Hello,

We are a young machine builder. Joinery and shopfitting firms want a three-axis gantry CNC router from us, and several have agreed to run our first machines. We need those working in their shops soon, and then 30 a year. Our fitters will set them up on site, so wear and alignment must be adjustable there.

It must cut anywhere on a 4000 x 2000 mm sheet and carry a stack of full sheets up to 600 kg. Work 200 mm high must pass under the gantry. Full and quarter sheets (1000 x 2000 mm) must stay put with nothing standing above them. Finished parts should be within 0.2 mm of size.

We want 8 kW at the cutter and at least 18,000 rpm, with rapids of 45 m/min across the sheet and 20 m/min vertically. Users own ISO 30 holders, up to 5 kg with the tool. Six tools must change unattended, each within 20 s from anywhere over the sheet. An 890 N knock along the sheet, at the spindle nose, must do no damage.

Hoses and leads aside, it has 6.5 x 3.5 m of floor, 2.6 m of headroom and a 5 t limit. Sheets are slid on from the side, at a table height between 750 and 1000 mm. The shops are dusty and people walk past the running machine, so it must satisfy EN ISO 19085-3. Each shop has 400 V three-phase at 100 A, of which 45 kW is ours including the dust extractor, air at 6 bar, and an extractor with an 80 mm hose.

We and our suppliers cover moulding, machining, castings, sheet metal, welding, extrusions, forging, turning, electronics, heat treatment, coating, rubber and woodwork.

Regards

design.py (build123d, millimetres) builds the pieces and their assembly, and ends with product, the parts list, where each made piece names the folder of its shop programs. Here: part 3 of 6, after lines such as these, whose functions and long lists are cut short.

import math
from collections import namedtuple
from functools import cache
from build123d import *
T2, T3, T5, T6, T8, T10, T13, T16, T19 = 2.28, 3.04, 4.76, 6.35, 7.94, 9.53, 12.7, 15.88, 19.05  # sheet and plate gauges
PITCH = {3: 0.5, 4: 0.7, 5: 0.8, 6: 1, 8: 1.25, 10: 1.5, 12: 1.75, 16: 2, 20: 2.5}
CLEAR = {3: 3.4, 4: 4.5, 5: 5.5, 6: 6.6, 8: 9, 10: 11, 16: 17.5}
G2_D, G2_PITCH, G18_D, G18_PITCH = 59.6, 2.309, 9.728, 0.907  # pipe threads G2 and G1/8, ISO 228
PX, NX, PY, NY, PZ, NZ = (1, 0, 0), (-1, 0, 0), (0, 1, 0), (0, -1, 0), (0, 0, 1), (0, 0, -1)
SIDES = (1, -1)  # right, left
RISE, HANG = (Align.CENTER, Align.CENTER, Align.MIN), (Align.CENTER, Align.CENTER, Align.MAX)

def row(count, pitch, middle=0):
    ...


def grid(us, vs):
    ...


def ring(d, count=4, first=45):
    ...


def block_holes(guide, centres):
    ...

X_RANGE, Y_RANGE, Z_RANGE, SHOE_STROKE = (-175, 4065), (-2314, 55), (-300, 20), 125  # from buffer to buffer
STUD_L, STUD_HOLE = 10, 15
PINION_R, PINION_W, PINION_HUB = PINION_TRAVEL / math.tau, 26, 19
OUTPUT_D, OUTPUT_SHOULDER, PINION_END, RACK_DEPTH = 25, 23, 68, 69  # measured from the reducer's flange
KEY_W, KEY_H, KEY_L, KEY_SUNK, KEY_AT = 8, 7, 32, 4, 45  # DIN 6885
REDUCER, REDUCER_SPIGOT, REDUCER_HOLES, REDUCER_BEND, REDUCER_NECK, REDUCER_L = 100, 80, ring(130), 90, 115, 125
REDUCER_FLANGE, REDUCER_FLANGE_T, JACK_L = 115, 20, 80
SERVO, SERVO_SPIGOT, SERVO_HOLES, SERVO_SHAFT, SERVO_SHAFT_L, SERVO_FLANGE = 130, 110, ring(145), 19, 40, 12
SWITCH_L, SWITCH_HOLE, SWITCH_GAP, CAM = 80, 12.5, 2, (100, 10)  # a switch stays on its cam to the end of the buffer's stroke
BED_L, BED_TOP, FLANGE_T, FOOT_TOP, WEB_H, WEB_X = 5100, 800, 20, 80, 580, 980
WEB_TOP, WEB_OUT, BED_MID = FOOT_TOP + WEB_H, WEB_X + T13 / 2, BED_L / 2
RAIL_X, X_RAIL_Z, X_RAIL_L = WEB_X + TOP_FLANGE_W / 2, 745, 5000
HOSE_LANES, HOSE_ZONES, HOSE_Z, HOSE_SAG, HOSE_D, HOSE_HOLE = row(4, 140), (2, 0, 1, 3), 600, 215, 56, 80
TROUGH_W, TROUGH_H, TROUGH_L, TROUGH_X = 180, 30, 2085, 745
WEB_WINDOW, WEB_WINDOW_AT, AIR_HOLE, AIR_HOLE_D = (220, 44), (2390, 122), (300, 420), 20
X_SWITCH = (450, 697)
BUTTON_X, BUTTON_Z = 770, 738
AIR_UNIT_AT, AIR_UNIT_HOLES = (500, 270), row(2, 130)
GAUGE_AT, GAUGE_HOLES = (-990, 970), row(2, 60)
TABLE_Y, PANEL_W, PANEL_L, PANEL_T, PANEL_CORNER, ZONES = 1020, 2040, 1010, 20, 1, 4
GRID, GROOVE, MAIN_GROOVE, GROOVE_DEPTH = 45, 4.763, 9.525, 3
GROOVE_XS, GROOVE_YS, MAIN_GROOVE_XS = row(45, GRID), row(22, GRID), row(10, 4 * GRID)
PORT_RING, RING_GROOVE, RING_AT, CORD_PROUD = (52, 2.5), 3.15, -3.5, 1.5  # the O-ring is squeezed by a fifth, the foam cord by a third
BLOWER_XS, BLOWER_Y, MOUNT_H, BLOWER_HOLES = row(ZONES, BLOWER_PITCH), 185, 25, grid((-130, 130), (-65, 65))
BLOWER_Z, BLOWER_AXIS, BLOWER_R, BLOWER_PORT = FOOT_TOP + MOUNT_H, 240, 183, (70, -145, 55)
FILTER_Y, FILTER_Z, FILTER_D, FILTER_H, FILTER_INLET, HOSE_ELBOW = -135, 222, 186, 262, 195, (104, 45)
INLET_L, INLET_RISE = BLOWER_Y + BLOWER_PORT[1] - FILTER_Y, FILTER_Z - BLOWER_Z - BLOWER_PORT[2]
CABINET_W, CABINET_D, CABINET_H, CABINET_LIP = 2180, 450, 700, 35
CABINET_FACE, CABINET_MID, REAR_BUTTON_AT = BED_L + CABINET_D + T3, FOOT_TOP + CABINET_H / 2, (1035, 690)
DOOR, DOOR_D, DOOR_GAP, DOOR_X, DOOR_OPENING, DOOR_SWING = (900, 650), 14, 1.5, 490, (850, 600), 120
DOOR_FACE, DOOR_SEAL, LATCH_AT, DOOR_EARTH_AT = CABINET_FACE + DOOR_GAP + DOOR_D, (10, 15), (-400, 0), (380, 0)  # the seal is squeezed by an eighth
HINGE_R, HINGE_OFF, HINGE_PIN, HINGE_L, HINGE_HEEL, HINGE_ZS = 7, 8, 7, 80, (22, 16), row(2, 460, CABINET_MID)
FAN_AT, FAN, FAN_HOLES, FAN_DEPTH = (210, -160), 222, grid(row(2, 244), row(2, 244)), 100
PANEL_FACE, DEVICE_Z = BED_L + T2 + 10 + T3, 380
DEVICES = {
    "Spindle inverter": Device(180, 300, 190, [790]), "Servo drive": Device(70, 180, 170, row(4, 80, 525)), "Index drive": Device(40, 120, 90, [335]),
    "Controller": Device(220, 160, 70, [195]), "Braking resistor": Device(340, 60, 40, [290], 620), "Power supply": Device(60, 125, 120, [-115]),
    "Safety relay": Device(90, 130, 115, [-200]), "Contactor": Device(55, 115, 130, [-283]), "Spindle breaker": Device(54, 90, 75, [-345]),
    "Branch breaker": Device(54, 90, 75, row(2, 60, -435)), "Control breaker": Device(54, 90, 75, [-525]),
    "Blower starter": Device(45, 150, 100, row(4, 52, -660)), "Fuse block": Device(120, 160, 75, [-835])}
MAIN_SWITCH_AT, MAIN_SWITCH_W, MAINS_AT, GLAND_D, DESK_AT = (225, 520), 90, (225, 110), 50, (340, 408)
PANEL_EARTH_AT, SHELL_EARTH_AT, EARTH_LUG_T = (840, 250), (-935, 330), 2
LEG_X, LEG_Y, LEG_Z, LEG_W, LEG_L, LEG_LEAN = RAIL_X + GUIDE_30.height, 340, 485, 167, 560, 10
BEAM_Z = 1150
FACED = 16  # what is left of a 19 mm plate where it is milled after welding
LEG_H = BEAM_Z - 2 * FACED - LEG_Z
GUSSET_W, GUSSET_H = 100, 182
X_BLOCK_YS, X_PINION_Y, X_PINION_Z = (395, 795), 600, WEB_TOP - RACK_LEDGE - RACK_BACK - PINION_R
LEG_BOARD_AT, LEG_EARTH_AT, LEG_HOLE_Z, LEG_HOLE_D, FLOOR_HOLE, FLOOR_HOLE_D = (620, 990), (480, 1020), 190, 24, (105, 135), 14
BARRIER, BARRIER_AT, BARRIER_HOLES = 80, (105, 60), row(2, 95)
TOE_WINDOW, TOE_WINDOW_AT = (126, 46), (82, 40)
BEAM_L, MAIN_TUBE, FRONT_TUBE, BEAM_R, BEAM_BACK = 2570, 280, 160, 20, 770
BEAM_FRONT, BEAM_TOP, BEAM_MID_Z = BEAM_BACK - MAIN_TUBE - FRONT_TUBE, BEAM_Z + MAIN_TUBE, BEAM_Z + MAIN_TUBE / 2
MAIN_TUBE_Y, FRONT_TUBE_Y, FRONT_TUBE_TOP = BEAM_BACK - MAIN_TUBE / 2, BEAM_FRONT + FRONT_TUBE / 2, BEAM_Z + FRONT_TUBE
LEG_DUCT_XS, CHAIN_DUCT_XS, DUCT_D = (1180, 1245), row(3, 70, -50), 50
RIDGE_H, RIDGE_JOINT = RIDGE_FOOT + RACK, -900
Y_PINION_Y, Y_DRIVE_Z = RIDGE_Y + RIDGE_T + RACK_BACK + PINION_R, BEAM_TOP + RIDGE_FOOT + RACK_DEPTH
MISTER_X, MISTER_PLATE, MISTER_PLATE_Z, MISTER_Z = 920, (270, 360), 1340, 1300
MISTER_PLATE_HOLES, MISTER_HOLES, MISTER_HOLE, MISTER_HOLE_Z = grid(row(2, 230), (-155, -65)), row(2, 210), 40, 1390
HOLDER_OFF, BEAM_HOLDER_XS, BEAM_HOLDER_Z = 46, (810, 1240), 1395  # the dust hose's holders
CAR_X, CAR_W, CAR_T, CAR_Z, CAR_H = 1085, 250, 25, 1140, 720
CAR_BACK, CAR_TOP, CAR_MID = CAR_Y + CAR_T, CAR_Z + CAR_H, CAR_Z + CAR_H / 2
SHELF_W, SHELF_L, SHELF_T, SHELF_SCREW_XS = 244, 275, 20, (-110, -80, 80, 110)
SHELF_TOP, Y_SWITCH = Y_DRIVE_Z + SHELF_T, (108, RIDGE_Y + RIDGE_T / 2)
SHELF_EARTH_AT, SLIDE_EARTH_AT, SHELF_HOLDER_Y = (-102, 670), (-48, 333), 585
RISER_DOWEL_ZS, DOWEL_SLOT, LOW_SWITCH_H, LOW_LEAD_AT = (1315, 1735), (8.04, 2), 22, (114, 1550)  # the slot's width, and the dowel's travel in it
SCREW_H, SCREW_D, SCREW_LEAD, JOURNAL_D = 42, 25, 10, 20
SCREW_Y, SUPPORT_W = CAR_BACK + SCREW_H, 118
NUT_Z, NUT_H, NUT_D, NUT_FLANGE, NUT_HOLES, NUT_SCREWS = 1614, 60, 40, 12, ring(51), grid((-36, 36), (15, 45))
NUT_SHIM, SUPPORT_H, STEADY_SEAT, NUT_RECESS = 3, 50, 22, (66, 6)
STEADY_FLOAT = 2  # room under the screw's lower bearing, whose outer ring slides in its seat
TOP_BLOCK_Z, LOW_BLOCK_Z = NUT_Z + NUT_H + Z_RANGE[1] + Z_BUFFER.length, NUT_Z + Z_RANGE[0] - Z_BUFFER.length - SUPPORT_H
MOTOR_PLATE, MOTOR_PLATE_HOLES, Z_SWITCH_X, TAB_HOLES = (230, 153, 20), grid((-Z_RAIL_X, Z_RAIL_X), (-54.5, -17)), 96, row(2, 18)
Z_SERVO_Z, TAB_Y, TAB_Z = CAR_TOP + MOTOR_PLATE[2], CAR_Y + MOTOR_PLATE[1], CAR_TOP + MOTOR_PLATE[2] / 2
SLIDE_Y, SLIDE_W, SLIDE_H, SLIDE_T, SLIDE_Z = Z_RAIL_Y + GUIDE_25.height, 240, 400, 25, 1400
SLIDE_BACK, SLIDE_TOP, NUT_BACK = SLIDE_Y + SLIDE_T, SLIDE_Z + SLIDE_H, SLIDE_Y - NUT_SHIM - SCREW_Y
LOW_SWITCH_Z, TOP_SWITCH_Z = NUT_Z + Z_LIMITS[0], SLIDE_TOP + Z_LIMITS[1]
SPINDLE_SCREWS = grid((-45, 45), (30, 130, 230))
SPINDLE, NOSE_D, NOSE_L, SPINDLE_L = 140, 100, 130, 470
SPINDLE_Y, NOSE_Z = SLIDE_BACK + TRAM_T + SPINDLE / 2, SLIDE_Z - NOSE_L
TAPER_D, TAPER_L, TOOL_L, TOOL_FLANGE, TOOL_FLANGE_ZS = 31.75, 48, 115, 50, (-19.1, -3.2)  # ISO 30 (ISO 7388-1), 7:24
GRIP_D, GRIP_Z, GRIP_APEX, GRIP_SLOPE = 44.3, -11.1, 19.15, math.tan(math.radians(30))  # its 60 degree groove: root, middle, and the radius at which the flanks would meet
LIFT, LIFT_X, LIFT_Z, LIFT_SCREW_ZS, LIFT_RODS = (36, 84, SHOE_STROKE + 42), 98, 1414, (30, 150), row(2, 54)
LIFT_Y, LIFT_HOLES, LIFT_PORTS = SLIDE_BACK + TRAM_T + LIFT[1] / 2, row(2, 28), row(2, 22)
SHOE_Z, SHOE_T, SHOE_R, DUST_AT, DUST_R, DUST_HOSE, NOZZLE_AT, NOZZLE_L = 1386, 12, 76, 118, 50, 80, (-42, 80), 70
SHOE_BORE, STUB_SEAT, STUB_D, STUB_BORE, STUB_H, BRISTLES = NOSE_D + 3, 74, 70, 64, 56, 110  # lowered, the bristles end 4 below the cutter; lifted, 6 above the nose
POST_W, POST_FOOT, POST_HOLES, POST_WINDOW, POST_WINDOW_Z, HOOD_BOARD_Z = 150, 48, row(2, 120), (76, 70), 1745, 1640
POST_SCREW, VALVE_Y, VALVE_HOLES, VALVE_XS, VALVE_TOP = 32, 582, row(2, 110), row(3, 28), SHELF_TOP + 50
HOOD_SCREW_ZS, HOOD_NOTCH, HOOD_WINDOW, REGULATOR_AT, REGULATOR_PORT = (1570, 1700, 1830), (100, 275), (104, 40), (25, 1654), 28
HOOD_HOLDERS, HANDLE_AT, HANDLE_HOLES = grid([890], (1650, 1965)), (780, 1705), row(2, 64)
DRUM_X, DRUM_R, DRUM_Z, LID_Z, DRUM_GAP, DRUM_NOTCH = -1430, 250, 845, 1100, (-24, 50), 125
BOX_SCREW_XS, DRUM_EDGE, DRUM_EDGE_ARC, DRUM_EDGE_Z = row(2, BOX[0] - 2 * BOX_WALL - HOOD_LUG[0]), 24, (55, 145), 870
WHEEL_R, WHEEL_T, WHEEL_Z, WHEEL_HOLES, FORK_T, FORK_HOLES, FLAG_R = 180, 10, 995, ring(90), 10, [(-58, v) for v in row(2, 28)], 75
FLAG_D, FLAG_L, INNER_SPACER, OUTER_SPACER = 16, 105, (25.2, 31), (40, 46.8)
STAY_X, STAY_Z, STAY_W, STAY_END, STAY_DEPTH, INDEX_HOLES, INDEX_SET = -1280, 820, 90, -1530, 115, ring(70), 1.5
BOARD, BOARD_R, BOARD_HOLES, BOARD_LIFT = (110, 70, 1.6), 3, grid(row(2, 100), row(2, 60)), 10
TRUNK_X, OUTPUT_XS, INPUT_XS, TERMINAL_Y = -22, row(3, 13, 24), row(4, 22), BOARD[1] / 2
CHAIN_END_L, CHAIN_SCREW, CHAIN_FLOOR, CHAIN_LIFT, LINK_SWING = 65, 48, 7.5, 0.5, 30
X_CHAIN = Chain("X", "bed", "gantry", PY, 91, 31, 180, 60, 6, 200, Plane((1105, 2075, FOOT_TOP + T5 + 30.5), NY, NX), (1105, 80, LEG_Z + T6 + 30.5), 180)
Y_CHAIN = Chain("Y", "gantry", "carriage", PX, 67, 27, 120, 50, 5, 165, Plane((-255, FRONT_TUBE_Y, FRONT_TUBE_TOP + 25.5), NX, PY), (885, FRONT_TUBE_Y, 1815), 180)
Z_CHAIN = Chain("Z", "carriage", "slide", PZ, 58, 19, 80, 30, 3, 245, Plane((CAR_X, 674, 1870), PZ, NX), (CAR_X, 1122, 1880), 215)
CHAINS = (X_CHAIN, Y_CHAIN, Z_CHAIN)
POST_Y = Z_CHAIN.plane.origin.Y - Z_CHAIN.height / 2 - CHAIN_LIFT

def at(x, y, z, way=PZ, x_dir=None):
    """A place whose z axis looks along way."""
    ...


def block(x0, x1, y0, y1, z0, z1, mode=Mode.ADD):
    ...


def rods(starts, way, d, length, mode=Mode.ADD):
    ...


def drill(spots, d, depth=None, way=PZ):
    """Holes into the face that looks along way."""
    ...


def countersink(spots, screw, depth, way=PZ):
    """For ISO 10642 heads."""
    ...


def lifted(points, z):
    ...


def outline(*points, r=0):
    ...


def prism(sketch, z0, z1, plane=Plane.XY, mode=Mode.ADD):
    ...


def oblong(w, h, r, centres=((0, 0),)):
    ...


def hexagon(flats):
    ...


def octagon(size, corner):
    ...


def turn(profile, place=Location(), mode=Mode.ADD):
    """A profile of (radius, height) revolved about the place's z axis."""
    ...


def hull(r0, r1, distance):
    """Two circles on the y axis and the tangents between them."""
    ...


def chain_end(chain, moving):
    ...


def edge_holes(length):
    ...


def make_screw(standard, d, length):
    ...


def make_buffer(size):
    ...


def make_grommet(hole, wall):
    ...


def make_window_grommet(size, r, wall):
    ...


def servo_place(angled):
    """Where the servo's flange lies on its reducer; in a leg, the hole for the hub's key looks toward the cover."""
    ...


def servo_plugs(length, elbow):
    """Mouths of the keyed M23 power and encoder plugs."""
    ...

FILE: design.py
def make_ball_nut():
    with BuildPart() as nut:  # DIN 69051
        Cylinder(31, NUT_FLANGE, align=RISE)
        Cylinder(NUT_D / 2 - 0.02, 55, align=HANG)
        Hole(SCREW_D / 2 + 0.05)
        drill(NUT_HOLES, CLEAR[6])
    return nut.part


def make_spindle():
    half = SPINDLE / 2
    with BuildPart() as case:
        turn([(0, 2), (NOSE_D / 2 - 4, 2), (NOSE_D / 2, 6), (NOSE_D / 2, NOSE_L), (0, NOSE_L)])
        prism(octagon(SPINDLE, 12), NOSE_L, 400)
        prism(oblong(124, 124, 20), 400, SPINDLE_L)  # fan and release cylinder
        for x, y, size in [(side * half, v, (8, 6)) for side in SIDES for v in row(7, 14)] + [(u, half, (6, 8)) for u in row(7, 14)]:
            block(x - size[0] / 2, x + size[0] / 2, y - size[1] / 2, y + size[1] / 2, NOSE_L + 15, 385, Mode.SUBTRACT)
        block(-22, 20, -16, 16, SPINDLE_L, SPINDLE_L + 12)  # power, sensor and air plugs
        rods([(0, 0, 0)], PZ, 55.1, 391, Mode.SUBTRACT)
        rods([(0, 0, 179.9)], PZ, 71, 160.2, Mode.SUBTRACT)
        drill([(x, -half, NOSE_L + z) for x, z in SPINDLE_SCREWS], 8, 16, NY)
    return case.part


def make_spindle_shaft():
    small = TAPER_D / 2 - TAPER_L * 7 / 48
    with BuildPart() as shaft:
        turn([(TAPER_D / 2, 0), (27.5, 0), (27.5, 180), (35, 180), (35, 340), (27.5, 340), (27.5, 390), (0, 390), (0, 74), (6.5, 74), (6.5, TAPER_L + 2), (small, TAPER_L + 2), (small, TAPER_L)])
    return shaft.part


def make_tool_holder():
    """The routers' pattern, without drive slots: the taper alone drives it."""
    rim = TOOL_FLANGE / 2
    groove = [(r, GRIP_Z + side * (r - GRIP_APEX) * GRIP_SLOPE) for side, r in ((-1, rim), (-1, GRIP_D / 2), (1, GRIP_D / 2), (1, rim))]
    low, high = TOOL_FLANGE_ZS
    with BuildPart() as holder:
        turn([(0, -TOOL_L), (6, -TOOL_L), (6, -68), (20, -68), (25, -63), (25, -45), (20, -45), (20, low), (rim, low), *groove,
              (rim, high), (TAPER_D / 2, high), (TAPER_D / 2, 0), (TAPER_D / 2 - TAPER_L * 7 / 48, TAPER_L),
              (4.5, TAPER_L), (4.5, 64), (6.5, 66), (6.5, 70), (4.5, 72), (0, 72)])
        with Locations((0, 0, -60)), PolarLocations(25, 6):
            Box(6, 6, 16, mode=Mode.SUBTRACT)
        for side in SIDES:  # the cutter's two flutes
            block(side * 1.5, side * 7, 0, side * 7, -TOOL_L, 32 - TOOL_L, Mode.SUBTRACT)
    return holder.part


def make_lift_cylinder():
    with BuildPart() as body:
        prism(oblong(*LIFT[:2], 3), 0, LIFT[2])
        drill(grid([0], LIFT_RODS), 10.1)
        rods([(0, 0, 0)], PZ, 10.1, 12, Mode.SUBTRACT)
        rods([(0, 0, 12)], PZ, 20.1, SHOE_STROKE + 10, Mode.SUBTRACT)
        drill([(0, -LIFT[1] / 2, SLIDE_Z + z - LIFT_Z) for z in LIFT_SCREW_ZS], 6, 8, NY)
        rods([(0, v, LIFT[2]) for v in LIFT_PORTS], PZ, 12, 14)  # push-in fittings
    return body.part


def make_lift_rod():
    low = SHOE_Z + SHOE_T - LIFT_Z
    with BuildPart() as rod:
        prism(oblong(LIFT[0] - 6, LIFT[1] - 4, 3), low, low + 12)
        rods([(0, v, low) for v in LIFT_RODS], PZ, 10, LIFT[2] + 10)
        rods([(0, 0, low)], PZ, 10, SHOE_STROKE + 12 - low)
        rods([(0, 0, SHOE_STROKE + 12)], PZ, 20, 10)
        drill([(0, v, low) for v in LIFT_HOLES], 5, 10, NZ)
    return rod.part


def make_index_motor():
    with BuildPart() as motor:
        prism(oblong(64, 64, 6), -6, 0)
        turn([(0, -185), (22, -185), (24, -183), (24, -152), (26, -150), (26, -78), (24, -76), (26, -74), (26, 0), (20, 0), (20, 4), (0, 4)])
        drill([(0, 0, 4)], 14.1, 44)
        rods([(20, 0, -165)], PX, 16, 22)
        drill(INDEX_HOLES, CLEAR[5])
    return motor.part


def make_index_shaft():
    with BuildPart() as shaft:
        turn([(0, -39.9), (7, -39.9), (7, 37), (6, 38), (0, 38)])
    return shaft.part


def make_switch():
    """Inductive M12; its face is at z = 0."""
    with BuildPart() as switch:
        turn([(0, 0), (5.2, 0), (5.2, 3), (6, 3), (6, SWITCH_L), (4, SWITCH_L), (4, SWITCH_L + 8), (0, SWITCH_L + 8)])
    return switch.part


# ================================================================ bought vacuum, air and safety parts
def make_blower():
    """Side channel blower: ribbed ring behind, motor in front, two silencers underneath."""
    axis = at(0, 0, BLOWER_AXIS, PY)
    port_x, port_y, port_z = BLOWER_PORT
    with BuildPart() as blower:
        with BuildSketch(Plane.XY.offset(BLOWER_AXIS)) as casing:
            Polygon((0, 120), (100, 120), (108, 105), (BLOWER_R - 8, 105), (BLOWER_R - 8, 235), (108, 235), (100, 220), (0, 220), align=None)
            fillet(casing.vertices().group_by(Axis.X)[-1], 45)
        revolve(axis=Axis.Z.located(axis))
        turn([(0, -165), (70, -165), (92, -145), (92, -85), (78, -85), (78, 85), (96, 100), (96, 162), (BLOWER_R, 162), (BLOWER_R, 178), (0, 178)], axis)
        with BuildPart(mode=Mode.PRIVATE) as rib:
            prism(outline((112, 98), (140, 98), (168, 113), (BLOWER_R - 2, 142), (BLOWER_R - 2, 165), (112, 165)), -2, 2, Plane.XZ)
        with Locations(axis):
            with PolarLocations(0, 36, 5):
                add(rib.part)
            with PolarLocations(82, 20, 9):
                Box(16, 3, 160)
        with Locations(*[(u, -165, BLOWER_AXIS) for u in row(7, 14)]):  # fan grille
            Box(7, 8, 90, mode=Mode.SUBTRACT)
        prism(oblong(100, 110, 10, [(0, 20)]), BLOWER_AXIS + 62, BLOWER_AXIS + 138)  # terminal box
        prism(oblong(300, 200, 12), 0, 5)
        with Locations(*[(side * x, 0, 5) for side in SIDES for x in (112, 148)]):  # the foot's channels
            Box(4, 176, 12, align=RISE)
        rods([(0, 165, BLOWER_AXIS + BLOWER_R + 14)], PY, 36, 10)  # lifting eye
        drill([(0, 165, BLOWER_AXIS + BLOWER_R + 14)], 20, 10, NY)
        prism(oblong(106, 116, 12, [(0, 20)]), BLOWER_AXIS + 126, BLOWER_AXIS + 138)  # the terminal box's lid and its screws
        rods(lifted(grid(row(2, 80), row(2, 90, 20)), BLOWER_AXIS + 138), PZ, 9, 3)
        block(-port_x, port_x, -90, 90, 5, port_z)
        rods([(side * port_x, port_y, port_z) for side in SIDES], PY, 92, 300)
        block(-105, 105, 110, 150, port_z, 135)
        rods([(side * port_x, port_y, port_z) for side in SIDES], PY, G2_D, 22, Mode.SUBTRACT)
        rods([(side * port_x, port_y, port_z) for side in SIDES], PY, 50, 250, Mode.SUBTRACT)
        drill(BLOWER_HOLES, 10, 6)
    return blower.part


def pipe_bend(lead, r, tail, outside, bore):
    """From the origin along z, then round toward x."""
    with BuildLine(Plane.XZ, mode=Mode.PRIVATE) as path:
        FilletPolyline((0, 0), (0, lead), (tail, lead), radius=r)
    with BuildSketch(mode=Mode.PRIVATE) as section:
        Circle(outside / 2)
        Circle(bore / 2, mode=Mode.SUBTRACT)
    sweep(section.sketch, path.wire())


def make_inlet_bend():
    with BuildPart() as bend:
        pipe_bend(INLET_L, 41, INLET_RISE - 20, 72, 50)
        turn([(25, -18), (G2_D / 2, -18), (G2_D / 2, 0), (25, 0)])
        turn([(30, 70), (44, 70), (44, 100), (30, 100)])  # union nut
        turn([(25, -20), (42, -20), (42, 0), (G2_D / 2, 0), (G2_D / 2, -18), (25, -18)], at(INLET_RISE, 0, INLET_L, PX))
        rods([(30, 0, 38)], PX, 36, 42)  # vacuum relief valve
    return bend.part


def make_filter():
    r = FILTER_D / 2
    with BuildPart() as canister:
        turn([(0, -16), (G2_D / 2, -16), (G2_D / 2, 0), (r - 8, 0), (r, 8), (r, FILTER_H - 22), (0, FILTER_H - 22)])
        rods([(0, 0, FILTER_INLET)], NX, 74, HOSE_ELBOW[0])
        turn([(0, -16), (25, -16), (25, 3), (r - 9, 3), (r - 2, 10), (r - 2, FILTER_H), (0, FILTER_H)], mode=Mode.SUBTRACT)
        rods([(0, 0, FILTER_INLET)], NX, G2_D, HOSE_ELBOW[0], Mode.SUBTRACT)
    return canister.part


def make_filter_element():
    pleats = [p for pair in zip(ring(140, 30, 0), ring(112, 30, 6)) for p in pair]
    with BuildPart() as element:
        prism(outline(*pleats), 3, FILTER_H - 22)
        Hole(35)
    return element.part


def make_filter_lid():
    r = FILTER_D / 2
    with BuildPart() as lid:
        turn([(0, -22), (r + 4, -22), (r + 4, -8), (r - 6, 0), (36, 0), (28, -8), (0, -8)])
    return lid.part


def make_filter_clip():
    r = FILTER_D / 2
    with BuildPart() as clip:
        prism(outline((r, -100), (r + 8, -100), (r + 12, -60), (r + 8, -4), (r - 6, 4), (r - 6, 0), (r + 4, -8), (r + 4, -50), (r, -60)), -9, 9, Plane.XZ)
        block(r, r + 15, -5, 5, -48, -14, Mode.SUBTRACT)
    return clip.part


def make_hose_elbow():
    with BuildPart() as elbow:
        pipe_bend(HOSE_ELBOW[1], 36, 50, 64, 42)
        turn([(21, -12), (G2_D / 2, -12), (G2_D / 2, 0), (42, 0), (42, 8), (21, 8)])
        turn([(21, 50), (25, 50), (25, 90), (21, 90)], at(0, 0, HOSE_ELBOW[1], PX))
    return elbow.part


def make_exhaust():
    with BuildPart() as silencer:
        turn([(24, -18), (G2_D / 2, -18), (G2_D / 2, 0), (33, 0), (33, 110), (44, 118), (44, 215), (40, 219), (40, 242), (35, 247), (24, 247)])
    return silencer.part


def make_seal_cord():
    with BuildPart() as cord:
        prism(oblong(2 * GROOVE_XS[-1] + GROOVE, 2 * GROOVE_YS[-1] + GROOVE, GROOVE / 2), -GROOVE_DEPTH, CORD_PROUD)
        Box(2 * GROOVE_XS[-1] - GROOVE, 2 * GROOVE_YS[-1] - GROOVE, 10, mode=Mode.SUBTRACT)
    return cord.part


def make_air_unit():
    """Filter regulator and fine filter, with z out from the web."""
    with BuildPart() as unit:
        prism(oblong(160, 40, 4, [(0, 25)]), 0, 3)
        block(-55, 55, -25, 25, 0, 65)
        for x, length in ((22, 150), (-28, 100)):
            turn([(0, 0), (21, 0), (21, length - 25), (12, length - 12), (5, length - 12), (5, length), (0, length)], at(x, -25, 38, NY))
        rods([(22, 0, 65)], PZ, 42, 18)  # gauge
        rods([(-72, 0, 38)], PX, 18, 144)
        drill(grid(AIR_UNIT_HOLES, [30]), CLEAR[6], 4)
    return unit.part


def make_air_knob():
    with BuildPart() as knob:
        turn([(0, 0), (26, 0), (26, 25), (22, 30), (20, 62), (16, 66), (0, 66)])
    return knob.part


def make_mister_lid():
    with BuildPart() as lid:
        prism(oblong(250, 180, 12, [(0, -90)]), 0, 12)
        block(-118, 118, -4, 0, 12, 50)
        rods([(-85, -135, 12)], PZ, 44, 16)  # filler cap
        drill([(x, 0, 35) for x in MISTER_HOLES], CLEAR[6], 5, PY)
    return lid.part


def make_mister_tank():
    with BuildPart() as tank:
        prism(oblong(240, 168, 14, [(0, -91)]), -180, 0)
        with Locations(*[(x, -176, -95) for x in row(6, 36)]):
            Box(8, 4, 150)
        prism(oblong(234, 162, 11, [(0, -91)]), -177, 0, mode=Mode.SUBTRACT)
    return tank.part


def make_mister_valves():
    with BuildPart() as valves:
        block(-75, 75, -85, -40, 12, 50)
        rods([(-50, -62, 50)], PZ, 38, 55)  # regulator
        rods([(x, -62, 50) for x in (15, 55)], PZ, 24, 70)  # metering valve and solenoid
        rods([(-50, -85, 36)], NY, 42, 20)  # gauge
    return valves.part


def make_nozzle():
    with BuildPart() as nozzle:
        turn([(0, -NOZZLE_L), (2, -NOZZLE_L), (3, 1 - NOZZLE_L), (3, -SHOE_T), (4, -SHOE_T), (4, 0), (6, 0), (6, 12), (0, 12), (0, 8), (1.25, 8), (1.25, 4 - NOZZLE_L), (0, 4 - NOZZLE_L)])
        rods([(0, 0, 6)], NX, 2, 7, Mode.SUBTRACT)
        rods([(0, 0, 6 - NOZZLE_L)], (2, 0, -1), 2, 6, Mode.SUBTRACT)  # the jet, aimed at the cutter
    return nozzle.part


def make_breather():
    with BuildPart() as breather:
        turn([(0, -8), (5, -8), (5, 0), (8, 0), (8, 36), (0, 36)])
        prism(hexagon(19), 0, 8)
        rods([(0, 12, 26)], NY, 13, 50)
    return breather.part


def make_brush():
    with BuildPart() as brush:
        prism(hull(SHOE_R - 1, DUST_R - 1, DUST_AT) - hull(SHOE_R - 7, DUST_R - 7, DUST_AT), -BRISTLES, 0)
        with Locations((0, 40, -10)), PolarLocations(0, 24, angular_range=180):
            Box(300, 1.5, BRISTLES, align=HANG, mode=Mode.SUBTRACT)
    return brush.part


def make_valve_block():
    with BuildPart() as valves:
        prism(oblong(124, 36, 3), 0, 6)
        block(-46, 46, -18, 18, 6, 24)
        with Locations(*[(x, 0, 24) for x in VALVE_XS]):
            Box(22, 32, 26, align=RISE)
        drill(grid(VALVE_HOLES, [0]), CLEAR[5])
    return valves.part


def make_regulator():
    with BuildPart() as regulator:
        prism(octagon(42, 4), -50, 0)
        turn([(0, 0), (15, 0), (15, 12), (13.5, 12), (13, 44), (11, 46), (0, 46)])
        for side in SIDES:
            drill([(side * 21, 0, -REGULATOR_PORT)], G18_D, 8, (side, 0, 0))
    return regulator.part


def make_button_collar():
    with BuildPart() as collar:
        turn([(0, -16), (11, -16), (11, 0), (35, 0), (35, 4), (29, 8), (26, 24), (0, 24)])
    return collar.part


def make_button_head():
    with BuildPart() as head:
        turn([(0, 24), (12, 24), (12, 32), (21, 32), (21, 40), (17, 45), (8, 48), (0, 48)])
    return head.part


def make_contact_block(size, panel):
    with BuildPart() as contacts:
        rods([(0, 0, -panel)], NZ, 32, 15)
        prism(oblong(size, size, 3), -panel - 55, -panel - 15)
        drill([(0, 0, -panel)], 22, 15)
    return contacts.part


def make_switch_handle():
    with BuildPart() as handle:
        prism(oblong(66, 66, 6), 0, 6)
        turn([(0, -16), (11, -16), (11, 0), (26, 0), (26, 16), (0, 16)])
        prism(oblong(14, 58, 5), 16, 36)
    return handle.part


def make_desk_socket():
    """For the operator's desk, which stands by itself."""
    with BuildPart() as socket:
        turn([(0, -20), (11, -20), (11, 0), (15, 0), (15, 14), (9, 14), (9, 4), (0, 4)])
        block(-1, 1, 7, 10, 4, 14)  # key
    return socket.part


def make_earth_lug():
    with BuildPart() as lug:
        prism(hull(8, 4, 20), 0, EARTH_LUG_T)
        rods([(0, 14, 4.5)], PY, 8, 14)
        Hole(4.2)
    return lug.part


def make_gland(bore):
    r = GLAND_D / 2
    with BuildPart() as gland:
        prism(hexagon(GLAND_D + 10), 0, 8)
        turn([(0, -14), (r, -14), (r, 3), (r + 3, 3), (r + 3, 34), (r - 4, 44), (0, 44)])
        Hole(bore / 2)
    return gland.part


def make_safety_edge(length):
    with BuildPart() as edge:
        prism(outline((-14, 0), (14, 0), (14, 14), (9, 32), (-9, 32), (-14, 14), r=2), -length / 2, length / 2, Plane.XZ)
        with Locations(*[(0, v, 32) for v in edge_holes(length)]):
            CounterBoreHole(CLEAR[5] / 2, 5, 28)
    return edge.part


def make_drum_edge():
    half = DRUM_EDGE / 2
    with BuildPart() as edge:
        section = outline((DRUM_R, -half), (DRUM_R + half, -half), (DRUM_R + DRUM_EDGE, -half / 2), (DRUM_R + DRUM_EDGE, half / 2), (DRUM_R + half, half), (DRUM_R, half))
        revolve(Plane.XZ * section, revolution_arc=DRUM_EDGE_ARC[1] - DRUM_EDGE_ARC[0])
    return edge.part


def make_light_barrier():
    """A laser scanner, hung head down."""
    with BuildPart() as barrier:
        prism(oblong(BARRIER + 30, BARRIER, 6), 0, 4)
        prism(oblong(BARRIER, BARRIER, 10), 4, 50)
        turn([(0, 50), (28, 50), (36, 85), (36, 92), (33, 95), (0, 95)])  # window and cap
        drill(grid(BARRIER_HOLES, [0]), CLEAR[5], 5)
    return barrier.part

def make_tool_gauge():
    with BuildPart() as gauge:
        prism(oblong(76, 44, 6), 0, 6)
        turn([(0, 6), (20, 6), (20, 55), (10, 60), (10, 70), (14, 70), (14, 77), (0, 77)])
        drill(grid(GAUGE_HOLES, [0]), CLEAR[5])
    return gauge.part


def make_device(width, height, depth):
    """Switchgear in a case with cooling slots and a mounting plate; the deep ones stand on a finned heat sink."""
    with BuildPart() as device:
        block(-width / 2, width / 2, -20, height + 20, 0, 3)
        block(-width / 2, width / 2, 0, height, 3, depth - 12)
        block(2 - width / 2, width / 2 - 2, 18, height - 18, depth - 12, depth)
        with Locations(*[(0, y, depth) for y in row(4, 8, height / 2)]):
            Box(width - 16, 3, 6, mode=Mode.SUBTRACT)
        if depth > 150:
            with Locations(*[(x, height / 2, 6) for x in row(width // 7 - 1, 7)]):
                Box(5, height, depth / 2 - 15, align=RISE, mode=Mode.SUBTRACT)
        drill([(0, -10), (0, height + 10)], CLEAR[5])
    return device.part


def make_louvre(depth):
    with BuildPart() as louvre:
        prism(oblong(FAN + 42, FAN + 42, 8), 0, 6)
        prism(oblong(FAN, FAN, 3), -depth, 14)
        with Locations(*[(0, y, 14) for y in row(11, 18)]):
            Box(FAN - 16, 10, 14, mode=Mode.SUBTRACT)
        drill([(0, 0, -depth)], FAN - 20, depth + 8, NZ)
        drill(FAN_HOLES, CLEAR[5])
    return louvre.part


# ================================================================ energy chains
def cheeks(chain, inner, pin, far):
    """A pair of side plates, round about the pin at x = pin and square at x = far; inner ones carry the pins, outer ones the eyes."""
    c, h = chain.cheek, chain.height
    for side in SIDES:
        z = side * (chain.width / 2 - (c + 0.2) * inner)
        rods([(pin, 0, z)], (0, 0, -side), h, c)
        block(pin, far, -h / 2, h / 2, z, z - side * c)
        if inner:
            rods([(pin, 0, z)], (0, 0, side), 0.3 * h, c)
        else:
            drill([(pin, 0, z)], 0.3 * h + 0.2, c)


def make_chain_link(chain):
    p, h, w, c = chain.pitch, chain.height, chain.width / 2, chain.cheek
    with BuildPart() as link:
        block(0.25 * h, p - 0.25 * h, -h / 2, h / 2, -w, w)
        for x in (0, p):
            for side in SIDES:
                drill([(x, 0, side * w)], h + 0.6, 2 * c + 0.4)
        block(0, p, 4 - h / 2, h / 2 - 4, 2 * c + 0.2 - w, w - 2 * c - 0.2, Mode.SUBTRACT)
        cheeks(chain, False, 0, p / 2)
        cheeks(chain, True, p, p / 2)
    return link.part


def make_chain_bracket(chain, moving):
    sign, h, w, c = 1 if moving else -1, chain.height, chain.width / 2, chain.cheek
    with BuildPart() as bracket:
        block(sign * (h / 2 + 2), sign * CHAIN_END_L, -sign * h / 2, sign * (h / 2 + CHAIN_LIFT), -w, w)
        block(0, sign * CHAIN_END_L, -sign * h, sign * (h / 2 + CHAIN_LIFT - CHAIN_FLOOR), 2 * c + 0.2 - w, w - 2 * c - 0.2, Mode.SUBTRACT)
        cheeks(chain, not moving, 0, sign * CHAIN_SCREW)
        with Locations(*[(sign * CHAIN_END_L, 0, v) for v in row(chain.width // 12 - 2, 12)]):  # comb for the cables' ties
            Box(16, 2 * h, 4, mode=Mode.SUBTRACT)
        countersink([(sign * CHAIN_SCREW, sign * (h / 2 + CHAIN_LIFT - CHAIN_FLOOR), v) for v in row(2, w)], 5, CHAIN_FLOOR, (0, -sign, 0))
    return bracket.part


def chain_pins(chain, travel=0):
    """The pins in the chain's plane when its axis has moved by travel: straight, bend, straight, bend."""
    end = chain.plane.to_local_coords(Vector(chain.end) + Vector(chain.way) * travel)
    r, last = chain.radius, math.radians(chain.turn)
    heading = complex(math.cos(last), math.sin(last))
    goal = complex(end.X, end.Y)
    second = goal + 1j * r * heading

    def pins(run):
        first = complex(run, r)
        span, angle = abs(second - first), math.atan2((second - first).imag, (second - first).real) % math.tau

        def point(s):
            bent = min(max(s - run, 0) / r, angle)
            straight = min(max(s - run - r * angle, 0), span)
            rest = max(s - run - r * angle - span, 0)
            more = min(rest / r, last - angle)
            return (complex(min(s, run), r) + straight * (second - first) / span
                    + r * complex(math.sin(bent + more), -math.cos(bent + more)) + (rest - r * more) * heading)

        s, found = 0, [0j]
        for _ in range(chain.links):
            for _ in range(6):
                s += chain.pitch - abs(point(s) - found[-1])
            found.append(point(s))
        return found

    run = (chain.links * chain.pitch - r * last + second.real) / 2
    for _ in range(25):
        run += ((pins(run)[-1] - goal) / heading).real / 2
    return pins(run)


def chain_headings(chain, travel=0):
    pins = chain_pins(chain, travel)
    return [(math.degrees(math.atan2((b - a).imag, (b - a).real)) + 90) % 360 - 90 for a, b in zip(pins, pins[1:])]


def chain_bends(chain, travel=0):
    headings = chain_headings(chain, travel)
    return [b - a for a, b in zip([0, *headings], headings)]


def link_places(chain):
    return [chain.plane.location * Pos(p.real, p.imag) * Rot(0, 0, a) for p, a in zip(chain_pins(chain), chain_headings(chain))]


def link_bodies(chain):
    return [f"{chain.axis} link {k + 1}" for k in range(chain.links)]


# ================================================================ places
KEY_PLACE = at(0, OUTPUT_D / 2 - KEY_SUNK, KEY_AT, PY, PZ)
STEADY_Z = LOW_BLOCK_Z + SUPPORT_H - STEADY_SEAT + STEADY_FLOAT
# A drive's place: the middle of the reducer's flange, z toward the pinion, y toward the rack.
X_DRIVES = [at(side * LEG_X, X_PINION_Y, X_PINION_Z, (-side, 0, 0)) for side in SIDES]
Y_DRIVE = at(CAR_X, Y_PINION_Y, Y_DRIVE_Z, NZ)
DRIVES, DRIVE_ON = [*X_DRIVES, Y_DRIVE], ["gantry", "gantry", "carriage"]
PINIONS, ROTORS = ["right pinion", "left pinion", "cross pinion"], ["right rotor", "left rotor", "cross rotor"]
INPUTS = [drive * servo_place(drive is not Y_DRIVE) for drive in DRIVES]
X_SERVOS = [place * Rot(0, 0, angle) for place, angle in zip(INPUTS, (180, 0))]
Y_SERVO, Z_SERVO = at(CAR_X, Y_PINION_Y, Y_DRIVE_Z + REDUCER_L, NZ), at(CAR_X, SCREW_Y, Z_SERVO_Z, NZ)
BOARDS = [*[at(side * (LEG_X + FACED + BOARD_LIFT), *LEG_BOARD_AT, (side, 0, 0)) for side in SIDES], at(CAR_X, POST_Y - T5 - BOARD_LIFT, HOOD_BOARD_Z, NY)]
SWITCHES = [*[at(side * (RAIL_X + T5 + SWITCH_GAP), *X_SWITCH, (side, 0, 0)) for side in SIDES], at(CAR_X + Y_SWITCH[0], Y_SWITCH[1], BEAM_TOP + RIDGE_H + T5 + SWITCH_GAP),
            at(CAR_X + Z_SWITCH_X, SLIDE_BACK + SWITCH_GAP, TOP_SWITCH_Z, PY), at(DRUM_X + FLAG_R, SPINDLE_Y, WHEEL_Z - FLAG_L - SWITCH_GAP, NZ),
            at(CAR_X - Y_SWITCH[0], Y_SWITCH[1], BEAM_TOP + RIDGE_H + T5 + SWITCH_GAP), at(CAR_X + SUPPORT_W / 2 + SWITCH_GAP, CAR_BACK + LOW_SWITCH_H, LOW_SWITCH_Z, PX)]
MISTER = Pos(MISTER_X, BEAM_FRONT - T3, MISTER_Z)
AIR_UNIT = at(-WEB_OUT, *AIR_UNIT_AT, NX)
MAIN_SWITCH, MAINS, DESK = (at(-CABINET_W / 2 - T2, BED_L + y, FOOT_TOP + z, NX) for y, z in (MAIN_SWITCH_AT, MAINS_AT, DESK_AT))
DOORS, DOOR_BODIES, LATCH_BODIES = [at(side * DOOR_X, DOOR_FACE, CABINET_MID, PY, (side, 0, 0)) for side in SIDES], ["right door", "left door"], ["right latch", "left latch"]
BUTTONS = [*[at(side * BUTTON_X, -T3, BUTTON_Z, NY) for side in SIDES], *[at(side * REAR_BUTTON_AT[0], CABINET_FACE, REAR_BUTTON_AT[1], PY) for side in SIDES]]
PANEL_EARTHS = [at(side * PANEL_EARTH_AT[0], PANEL_FACE, FOOT_TOP + PANEL_EARTH_AT[1], PY, PX) for side in SIDES]
EARTHS = [at(SHELL_EARTH_AT[0], BED_L + T2, FOOT_TOP + SHELL_EARTH_AT[1], PY, PX), at(LEG_X + FACED, *LEG_EARTH_AT, PX, NY),
          at(CAR_X + SHELF_EARTH_AT[0], SHELF_EARTH_AT[1], SHELF_TOP, PZ, NX), at(CAR_X + SLIDE_EARTH_AT[0], SLIDE_BACK, SLIDE_Z + SLIDE_EARTH_AT[1], PY),
          *PANEL_EARTHS, *[door * at(*DOOR_EARTH_AT, -T2, NZ, NX) for door in DOORS]]
EARTHED = ["bed", "gantry", "carriage", "slide", "bed", "bed", *DOOR_BODIES]
HOLDERS = [*[at(CAR_X + CAR_W / 2 + T2, y, z, PX, NZ) for y, z in HOOD_HOLDERS[::-1]], at(CAR_X + SHELF_W / 2, SHELF_HOLDER_Y, Y_DRIVE_Z + SHELF_T / 2, PX, NY),
           *[at(x, BEAM_BACK - MAIN_TUBE, BEAM_HOLDER_Z, NY) for x in BEAM_HOLDER_XS]]
FILTERS = [Pos(x - BLOWER_PORT[0], FILTER_Y, FILTER_Z) for x in BLOWER_XS]
DRUM = Pos(DRUM_X, SPINDLE_Y, 0)
NOZZLE = at(CAR_X + NOZZLE_AT[0], SPINDLE_Y + NOZZLE_AT[1], SHOE_Z + SHOE_T, PZ, (-NOZZLE_AT[0], -NOZZLE_AT[1], 0))


def flipped(side, x, y, z):
    """A plate on the right, or the same plate turned over on the left."""
    return at(side * x, y, z, (0, 0, side), (side, 0, 0))


def turned(side, x, y, z):
    """A piece on the right, or the same piece turned end for end on the left."""
    return at(side * x, y, z, PZ, (side, 0, 0))


def outward(side, x, y, z):
    return at(side * x, y, z, (side, 0, 0))


def side_plate(side, x, thickness, y, z):
    """A plate along the bed whose inner face is x from the middle."""
    return at(x if side > 0 else -x - thickness, y, z, PX)


def on(places, points, z, way=PZ):
    return [place * at(u, v, z, way) for place in places for u, v in points]


def on_back(side, x, up):
    """On the outside of a leg's leaning back wall."""
    return Pos(side * (LEG_X + x), LEG_Y + LEG_L, LEG_Z) * Rot(LEG_LEAN, 0, 0) * at(0, 0, up, PY)


def gusset_place(side):
    inward = Vector(side * GUSSET_H, 0, GUSSET_W).normalized()
    return Plane(Vector(side * LEG_X, LEG_Y, LEG_Z + LEG_H - GUSSET_H) + inward * T5 / 2, PY, inward * side).location


def rack_place(drive, offset):
    return drive * at(offset, PINION_R, RACK_DEPTH, NZ)


# ================================================================ parts list
GREY, BLUE, DARK, HOOD_GREY = "#a9adba paint", "#0a56c8 paint", "#2b3438 paint", "#8d94a3 paint"
STEEL, ALU = "mild steel S235", "aluminium 6061-T6"
Copy = namedtuple("Copy", "name place body box")
PIECES, COPIES = {}, {}


def placed(name, entry, piece, places, bodies):
    """Enters a piece in the parts list and gives its copies; several bodies share the places evenly."""
    places = [places] if isinstance(places, Location) else places
    bodies = [bodies] if isinstance(bodies, str) else bodies
    box = piece.bounding_box(optimal=False)
    envelope = Solid.make_box(*box.size, Plane(box.min))
    PIECES[name] = entry
    COPIES[name] = [Copy(f"{name}-{k + 1}", place, bodies[k * len(bodies) // len(places)], (place * envelope).bounding_box()) for k, place in enumerate(places)]
    return [Part(piece.wrapped.Moved(place.wrapped)) for place in places]


def made(maker, material, finish, places, bodies="bed", **more):
    folder = maker.__name__.removeprefix("make_")
    return placed(folder.replace("_", " ").capitalize(), {"folder": folder, "material": material, "finish": finish, **more}, maker(), places, bodies)


def bought(name, sold_as, piece, material, finish, grams, places, bodies="bed", threads=()):
    entry = {"bought": sold_as, "material": material, "finish": finish, "grams": grams, "threads": list(threads)}
    return placed(name, {key: value for key, value in entry.items() if value}, piece, places, bodies)


def standard(name, sold_as, piece, places, bodies="bed"):
    return placed(name, {"bought": sold_as}, piece, places, bodies)


def screws(name, kind, d, length, places, bodies="bed"):
    return standard(name, f"{kind} M{d}x{length}", make_screw(kind, d, length), places, bodies)


def grommets(name, hole, wall, places, bodies="bed"):
    return bought(f"{name} grommet", f"rubber grommet {hole}", make_grommet(hole, wall), "rubber EPDM", "black rubber", math.ceil(hole / 10), places, bodies)


def window_grommets(name, size, r, wall, places, bodies="bed"):
    return bought(f"{name} grommet", "rubber grommet strip for {} x {}".format(*size), make_window_grommet(size, r, wall), "rubber EPDM", "black rubber", sum(size) // 20, places, bodies)


def buffers(name, size, places, body):
    sold_as = f"elastomer profile damper {size.d} x {size.length}, {size.joules} J over {size.stroke} mm, with M{size.stud} stud"
    return bought(name, sold_as, make_buffer(size), "TPE", "black rubber", round(size.d ** 3 / 1400), places, body, [thread(size.stud, (0, 0, 0), NZ, STUD_L, True)])


def thread(d, start, way, length, male=False, pitch=None):
    return {"male": male, "d": d, "pitch": pitch or PITCH[d], "from": list(start), "to": list(Vector(start) + Vector(way) * length)}


def block_threads(guide):
    return [thread(guide.screw, p, NZ, guide.thread) for p in lifted(block_holes(guide, [(0, 0)]), guide.height)]


def reducer_threads(angled):
    flange = Plane(servo_place(angled))
    return [thread(8, flange.from_local_coords(p), flange.z_dir, 16) for p in SERVO_HOLES]


def every(*names):
    return [copy.name for name in names for copy in COPIES[name]]


def share(name, k, parts):
    """The k-th of so many equal lots of a piece's copies."""
    count = len(COPIES[name]) // parts
    return every(name)[k * count:(k + 1) * count]


def meet(a, b):
    return all(low < high + 0.6 for low, high in (*zip(a.box.min, b.box.max), *zip(b.box.min, a.box.max)))


def joined(how, name, *others):
    """Joins each copy of a piece to the copies of the others that it meets."""
    return [[a.name, b.name, how] for a in COPIES[name] for other in others for b in COPIES[other] if meet(a, b) and (other != name or a.name < b.name)]


def put(copies, way=None, travel=100):
    return {"put": copies, "from": [round(v, 6) for v in way], "travel": travel} if way else {"put": copies}


def fitted(*lots, travel=80, sign=1):
    """Steps for copies that come in along their own z axis, as screws do."""
    places = {copy.name: copy.place for copies in COPIES.values() for copy in copies}
    steps = []
    for lot in lots:
        ways = {}
        for name in every(lot) if isinstance(lot, str) else lot:
            ways.setdefault(tuple(round(sign * v, 6) + 0 for v in Plane(places[name]).z_dir), []).append(name)
        steps += [put(names, way, travel) for way, names in ways.items()]
    return steps


def stacked(way, *lots, travel=100):
    """One step for each lot, all from one side."""
    return [put(every(lot) if isinstance(lot, str) else lot, way, travel) for lot in lots]


def group(name, steps, way, travel):
    return [{"group": name, "steps": steps}, put([f"@{name}"], way, travel)]


def guide_steps(axis, shift):
    """Each rail comes with its blocks, which are run aside for the screws under them."""
    blocks, bolts = COPIES[f"{axis} block"], COPIES[f"{axis} rail screw"]
    hidden = [bolt.name for bolt in bolts if any(meet(bolt, runner) for runner in blocks)]
    rails = [put([rail.name, *[runner.name for runner in blocks if meet(rail, runner)]], Plane(rail.place).z_dir, 60) for rail in COPIES[f"{axis} rail"]]
    return [*rails, *fitted([bolt.name for bolt in bolts if bolt.name not in hidden], travel=50),
            *[{**step, "aside": {runner.name: list(shift) for runner in blocks}} for step in fitted(hidden, travel=50)]]


def zone_steps(k):
    n = k + 1
    port = [put([f"Zone port-{n}"]), {"put": [f"Port ring-{n}"], "in_place": "opened"}]
    return group(f"zone {n}", [put([f"Table panel-{n}"]), *group(f"port {n}", port, NZ, 30), *fitted(share("Port screw", k, ZONES), [f"Hose cuff-{n}"], [f"Hose clamp-{n}"])], PZ, 100)


def earth_steps(k, fastener=None):
    return fitted(*[[f"{name}-{k + 1}"] for name in ("Earth lug", "Earth washer", "Toothed lock washer")], [fastener or f"Earth screw-{k + 1}"], travel=20)


def into_cabinet(copies, *moves):
    """From the front, and then by these moves, which count from the copies' place."""
    return {"put": copies, "path": [*moves, [0, CABINET_D + 20, 0]]}


def door_steps(k):
    """A door is fitted out on the bench and hung by its pins; the latch's cam and the louvre go on last."""
    n, out = k + 1, (SIDES[k], 0, 0)
    steps = [put([f"Cabinet door-{n}"]), put(share("Hinge knuckle", k, 2), out), *fitted([f"Earth stud-{n}"], share("Louvre nut", k, 2), [f"Door seal-{n}"], [f"Latch housing-{n}"], [f"Latch nut-{n}"]),
             *earth_steps(6 + k, f"Earth nut-{n + 2}")]
    return [*group(DOOR_BODIES[k], steps, PY, 150), *fitted(share("Hinge pin", k, 2), travel=HINGE_L + 5),
            into_cabinet([f"Latch cam-{n}"], [0, -30, 0], list(spot(DOORS[k], *FAN_AT, 0) - spot(DOORS[k], *LATCH_AT, 0))),
            *fitted(("Outlet filter", "Filter fan")[k], share("Louvre screw", k, 2), travel=FAN_DEPTH + 20)]


def pinion_steps(k):
    return [*fitted([f"Key-{k + 1}"], travel=8), *fitted(*[[f"{name}-{k + 1}"] for name in ("Pinion", "Pinion washer", "Pinion screw")], travel=60)]


def board_steps(k):
    return fitted(share("Board spacer", k, 3), [f"Junction board-{k + 1}"], share("Board screw", k, 3), travel=20)


def switch_steps(k):
    return [*fitted([f"Proximity switch-{k + 1}"], [f"Switch nut-{2 * k + 1}"], travel=90), *fitted([f"Switch nut-{2 * k + 2}"], travel=60)]


def leg_steps(k):
    """A leg is welded and fitted out on the bench. Its pinion passes under the rack and is lifted into mesh; then the ball blocks are run into their band."""
    side, hand, n = SIDES[k], ("right", "left")[k], k + 1
    out, inward = (side, 0, 0), (-side, 0, 0)
    extras = stacked(NY, "Toe shelf", "Toe hood") if side > 0 else [*stacked(PY, "Stay rib"), *stacked(NX, "Stay gusset"), *stacked(PZ, "Motor shelf")]
    gearmotor = [put([f"X reducer-{n}", f"X reducer output-{n}", f"X reducer input-{n}"]), put([f"X servo-{n}", f"X servo rotor-{n}"], PZ), *fitted(share("Servo screw", k, 4), [f"Hub screw-{n}"]),
                 *pinion_steps(k)]
    steps = [put(every(("Leg plate", "Left leg plate")[k])), put(every(f"{hand.capitalize()} front wall"), NY), put([f"Leg floor-{n}"], NZ), put([f"Back wall-{n}"], PY),
             *stacked(inward, [f"Gusset plate-{n}"], share("Striker", k, 2)), put([f"Leg top-{n}"], PZ), *extras, put(share("Beam dowel", k, 2), PZ),
             put([f"Drive plate-{n}"], inward), *fitted(share("Mesh washer", k, 3), share("X mesh screw", k, 2)), *group(f"{hand} gearmotor", gearmotor, out, 260),
             *fitted(share("Reducer screw", k, 2)), *group(f"{hand} jack", [put([f"Jack bolt-{n}"]), put([f"Jack nut-{n}"], PZ)], NZ, JACK_L),
             *stacked(inward, [f"Pinion guard-{n}"]), put(share("Guard bolt", k, 3), NZ, 15), *board_steps(k), *switch_steps(k),
             *fitted([f"Floor grommet-{n}", f"Wall grommet-{n}"], travel=20), *(earth_steps(1) if side > 0 else [])]
    return [{"group": f"{hand} leg", "steps": steps},
            {"put": [f"@{hand} leg"], "path": [[0, 0, -8], [side * 250, 0, 0]], "aside": dict.fromkeys(share("X block", k, 2), [0, 800, 0])}]


def chain_steps(chain):
    """The links' cheeks are sprung open over one another's pins."""
    links = every(f"{chain.axis} chain link")
    return [{"put": links[k::2], "in_place": "opened"} for k in (0, 1)]


def axis_of(place):
    return {"at": [round(v, 3) for v in place.position], "axis": [round(v, 6) for v in Plane(place).z_dir]}


def joint(name, kind, carrier, moves, place, **more):
    return {"name": name, "type": kind, "on": carrier, "moves": moves, **axis_of(place), **more}


def chain_joints(chain):
    # A link bends one way only, from straight to its chain's radius, which is 26, 23 or 14 degrees; all are given one swing
    bodies = link_bodies(chain)
    return [joint(body, "hinge", before, body, place, limp=True, range=[end - math.ceil(round(bend, 3)) for end in (0, LINK_SWING)])
            for before, body, place, bend in zip([chain.on, *bodies], bodies, link_places(chain), chain_bends(chain))]


def toolpath(*moves):
    now, steps = dict.fromkeys(("X", "Y", "Z", "shoe", "carousel", "spindle"), 0), []
    for seconds, targets in moves:
        goal = {**now, **targets}
        count = max([1, *[math.ceil(abs(goal[chain.axis] - now[chain.axis]) / chain.pitch) for chain in CHAINS]])
        for k in range(1, count + 1):
            pose = {name: now[name] + (goal[name] - now[name]) * k / count for name in goal}
            for chain in CHAINS:
                links = list(zip(link_bodies(chain), chain_bends(chain, pose[chain.axis]), chain_bends(chain)))
                pose.update({body: bend - drawn for body, bend, drawn in links[1:-1]})
            steps.append({"move": {name: round(value, 3) for name, value in pose.items()}, "seconds": round(seconds / count, 3), "steady": True})
        now = goal
    return steps


# ================================================================ cables and hoses
MOTOR, ENCODER, SPINDLE_LEAD, FEEDER, EXTRACTOR_LEAD = (10, "black rubber"), (7, "dark grey plastic"), (14, "black rubber"), (10, "black rubber"), (22, "black rubber")
MAINS_LEAD, POWER_16, POWER_6, POWER_2 = ((d, "black rubber") for d in (33, 22, 16, 12))  # 5 x 35, 4 x 16, 4 x 6 and 4 x 2.5 mm2
TRUNK, SENSOR, AIR, PILOT_AIR, MIST_LINE = (8, "dark grey plastic"), (5, "black rubber"), (8, "black rubber"), (6, "black plastic"), (4, "#c9c48a plastic")
EARTH, AIR_HOSE, VACUUM, DUST = (6, "green-yellow plastic"), (14, "black rubber"), (HOSE_D, "#6f6552 rubber"), (DUST_HOSE, "#8d8672 rubber")
BEND_RATIO = 3.4  # bend radius, in diameters


def lanes(kinds, gap=1.2):
    """Cables side by side in a chain, each with its offset from the middle."""
    widths = [d + gap for d, _ in kinds.values()]
    return {name: sum(widths[:k]) + (widths[k] - sum(widths)) / 2 for k, name in enumerate(kinds)}


X_KINDS = {"left trunk": TRUNK, "left motor": MOTOR, "left encoder": ENCODER, "index": TRUNK, "right trunk": TRUNK, "right motor": MOTOR, "right encoder": ENCODER, "earth": EARTH,
           "hood trunk": TRUNK, "Y motor": MOTOR, "Y encoder": ENCODER, "spindle": SPINDLE_LEAD, "Z encoder": ENCODER, "Z motor": MOTOR, "sensors": ENCODER, "air": AIR}
SAFETY_KINDS, UPPER_LAYER = {"left scanner": ENCODER, "left edges": SENSOR, "right edges": SENSOR, "right scanner": ENCODER}, 13  # a layer of their own in the long chain
LEFT_KINDS = {"gauge": SENSOR, "left stop": SENSOR, "right stop": SENSOR, **{f"blower {k}": FEEDER for k in range(ZONES)}, "extractor": EXTRACTOR_LEAD}
X_LANES, LEFT_LANES = {**lanes(X_KINDS), **lanes(SAFETY_KINDS, 20)}, lanes(LEFT_KINDS, 6)
Y_LANES = lanes({"air": AIR, "mist": MIST_LINE, "earth": EARTH, "hood trunk": TRUNK, "Y encoder": ENCODER, "spindle": SPINDLE_LEAD, "sensors": ENCODER, "Z encoder": ENCODER,
                 "Y motor": MOTOR, "Z motor": MOTOR})
Z_LANES = lanes({"earth": EARTH, "mist": MIST_LINE, "release": PILOT_AIR, "purge": PILOT_AIR, "spindle": SPINDLE_LEAD, "sensors": ENCODER, "lower": PILOT_AIR, "raise": PILOT_AIR})
# In a duct the spindle's cable takes the middle, and the others lie round it.
LEG_DUCT_PLACES = {"spindle": (0, 0), **dict(zip(("Z motor", "Z encoder", "Y encoder", "earth", "Y motor", "hood trunk", "sensors", "air"), ring(30, 8, 0))),
                   **dict(zip(("index", "left motor", "left trunk", "left encoder"), ring(24))), "mist valve": (0, 0), "left scanner": (0, -18), "left edges": (0, 18)}
CHAIN_DUCT_PLACES = {"earth": (0, -15), "Y encoder": (0, -8), "spindle": (0, 3), "sensors": (0, 14), "Z encoder": (1, -10), "Y motor": (1, 0), "Z motor": (1, 11),
                     "air": (2, -10), "mist": (2, 0), "hood trunk": (2, 9)}
RUN_Z, LOOM_Y, RIGHT_RUN, LEFT_RUN = WEB_WINDOW_AT[1], BED_L + 300, TROUGH_X, -TROUGH_X
RUN_ZS = {**dict.fromkeys((*X_KINDS, *LEFT_KINDS), RUN_Z), **dict.fromkeys(SAFETY_KINDS, RUN_Z + UPPER_LAYER), "extractor": RUN_Z + 5}


def cable(kind, *route, ease=1):
    """A route is corners, which are rounded, and places, which are passed along their x axis; a body's name stands before its own."""
    (d, finish), body, stations, through = kind, "bed", [], []
    for item in route:
        if isinstance(item, str):
            body = item
        else:
            stations.append((body, item.position, item.x_axis.direction) if isinstance(item, Location) else (body, Vector(item), None))
    legs = [b[1] - a[1] for a, b in zip(stations, stations[1:])]
    ways = [leg.normalized() for leg in (legs[0], *legs, legs[-1])]
    wants = [0 if fixed else BEND_RATIO * d * math.tan(math.radians(a.get_angle(b)) / 2) for (_, _, fixed), a, b in zip(stations, ways, ways[1:])]
    room = [ease, *[0.98 * leg.length / max(a + b, 1) for leg, a, b in zip(legs, wants, wants[1:])], ease]
    for k, (body, spot, fixed) in enumerate(stations):
        reach = wants[k] * min(ease, room[k], room[k + 1])
        marks = [(spot - ways[k] * reach, ways[k]), (spot + ways[k + 1] * reach, ways[k + 1])] if reach > 0.5 else [(spot, fixed or ways[k])]
        through += [[body, [round(v, 1) for v in point], [round(v, 3) for v in way]] for point, way in marks
                    if not through or (point - Vector(through[-1][1])).length > 0.04 * legs[k - 1].length]
    return {"d": d, "finish": finish, "through": through}


def spot(place, x, y, z):
    return (place * Pos(x, y, z)).position


def lane(chain, offset, layer=0):
    """Through a chain and both its brackets, offset toward +x or +y."""
    side = offset * sum(chain.plane.z_dir)
    links = [item for body, place in zip(link_bodies(chain), link_places(chain)) for item in (body, place * Pos(chain.pitch / 2, layer, side))]
    return [chain.on, chain_end(chain, False) * Pos(-CHAIN_END_L, layer, side), *links, chain.moves, chain_end(chain, True) * Pos(CHAIN_END_L, layer, side)]


def terminal(name, k=0, slot=0, y=LOOM_Y):
    """From the front of a device in the cabinet out to the loom."""
    unit = DEVICES[name]
    return [(unit.xs[k], v, unit.z + 24 + 14 * slot) for v in (PANEL_FACE + unit.depth, y)]


def jumper(kind, start, end):
    return cable(kind, *terminal(*start), *terminal(*end)[::-1])


def board_lead(k, x, edge, reach=40):
    """From a terminal on a junction board's upper (1) or lower (-1) edge."""
    return [spot(BOARDS[k], x, edge * v, BOARD[2] + 4) for v in (TERMINAL_Y - 6, TERMINAL_Y - 6 + reach)]


def plug(servo, length, elbow, k):
    mouth = Vector(servo_plugs(length, elbow)[k])
    return [spot(servo, *(mouth + Vector(PY if elbow else PX) * 45)), spot(servo, *mouth)]


def under_bed(name, start, y):
    """From the cabinet through its sealed entry, and along a trough."""
    x = LEFT_RUN + LEFT_LANES[name] if name in LEFT_LANES else RIGHT_RUN + X_LANES[name]
    return [*terminal(*start), (x, LOOM_Y, RUN_ZS[name]), (x, y, RUN_ZS[name])]


def to_door(k, v):
    """From the loom to a door, with a slack loop along its hinge."""
    u = DOOR_EARTH_AT[0]
    return [spot(DOORS[k], u - 100, 270, LOOM_Y - DOOR_FACE), spot(DOORS[k], u, 270, -40), DOOR_BODIES[k], spot(DOORS[k], u, v, -20)]


def to_right_leg(name, start=None):
    offset, layer = X_LANES[name], RUN_ZS[name] - RUN_Z
    y, x = WEB_WINDOW_AT[0] + offset, LEG_X + TOE_WINDOW_AT[0] + 0.7 * offset
    z = LEG_Z + TOE_WINDOW_AT[1] + (-17 if layer else 7 * SIDES[list(X_LANES).index(name) % 2])
    return [*(under_bed(name, start, y) if start else []), (X_CHAIN.end[0] + offset, y, RUN_ZS[name]), *lane(X_CHAIN, offset, layer),
            (X_CHAIN.end[0] + offset, LEG_Y - 165, X_CHAIN.end[2] - layer), (x, LEG_Y - 25, z)]


def duct(name, side, k, z):
    u, v = LEG_DUCT_PLACES[name]
    return side * (LEG_DUCT_XS[k] + u), FRONT_TUBE_Y + v, z + u


def to_beam(name, k, start=None):
    """Up the right leg and through a duct into the front tube."""
    route = to_right_leg(name, start)
    x, _, z = route[-1]
    return [*route, (x, duct(name, 1, k, z)[1], z), duct(name, 1, k, X_RAIL_Z), duct(name, 1, k, BEAM_Z + 50 + 35 * k)]


def to_left_leg(name, start, z):
    return [*to_beam(name, 0, start), duct(name, -1, 0, BEAM_Z + 50), duct(name, -1, 0, z)]


def to_hood(name, route):
    """Out of the front tube, along the cross chain and through the hood's side."""
    k, v = CHAIN_DUCT_PLACES[name]
    return [*route, *[(CHAIN_DUCT_XS[k] + u, FRONT_TUBE_Y + v, z) for u, z in ((30, route[-1][2]), (-8, Y_CHAIN.plane.origin.Z + 12))], *lane(Y_CHAIN, Y_LANES[name])]


def in_hood(name, x):
    return CAR_X + x, FRONT_TUBE_Y + Y_LANES[name], Y_CHAIN.end[2]


def to_slide(name):
    """Through the post's window and over the lifting chain to above the spindle."""
    x, z = CAR_X + Z_LANES[name], POST_WINDOW_Z - 15
    return [(x, Z_CHAIN.plane.origin.Y, z), *lane(Z_CHAIN, Z_LANES[name]), spot(chain_end(Z_CHAIN, True), 100, 0, -Z_LANES[name])]


def to_mister(u, v, z, reach=22):
    """Up out of the front tube, and forward through the mister's plate."""
    y = FRONT_TUBE_Y - 13 + v / 3
    return [(MISTER_X + u, y, z), (MISTER_X + u, y, MISTER_HOLE_Z + v), (MISTER_X + u, BEAM_FRONT - T3 - reach, MISTER_HOLE_Z + v)]
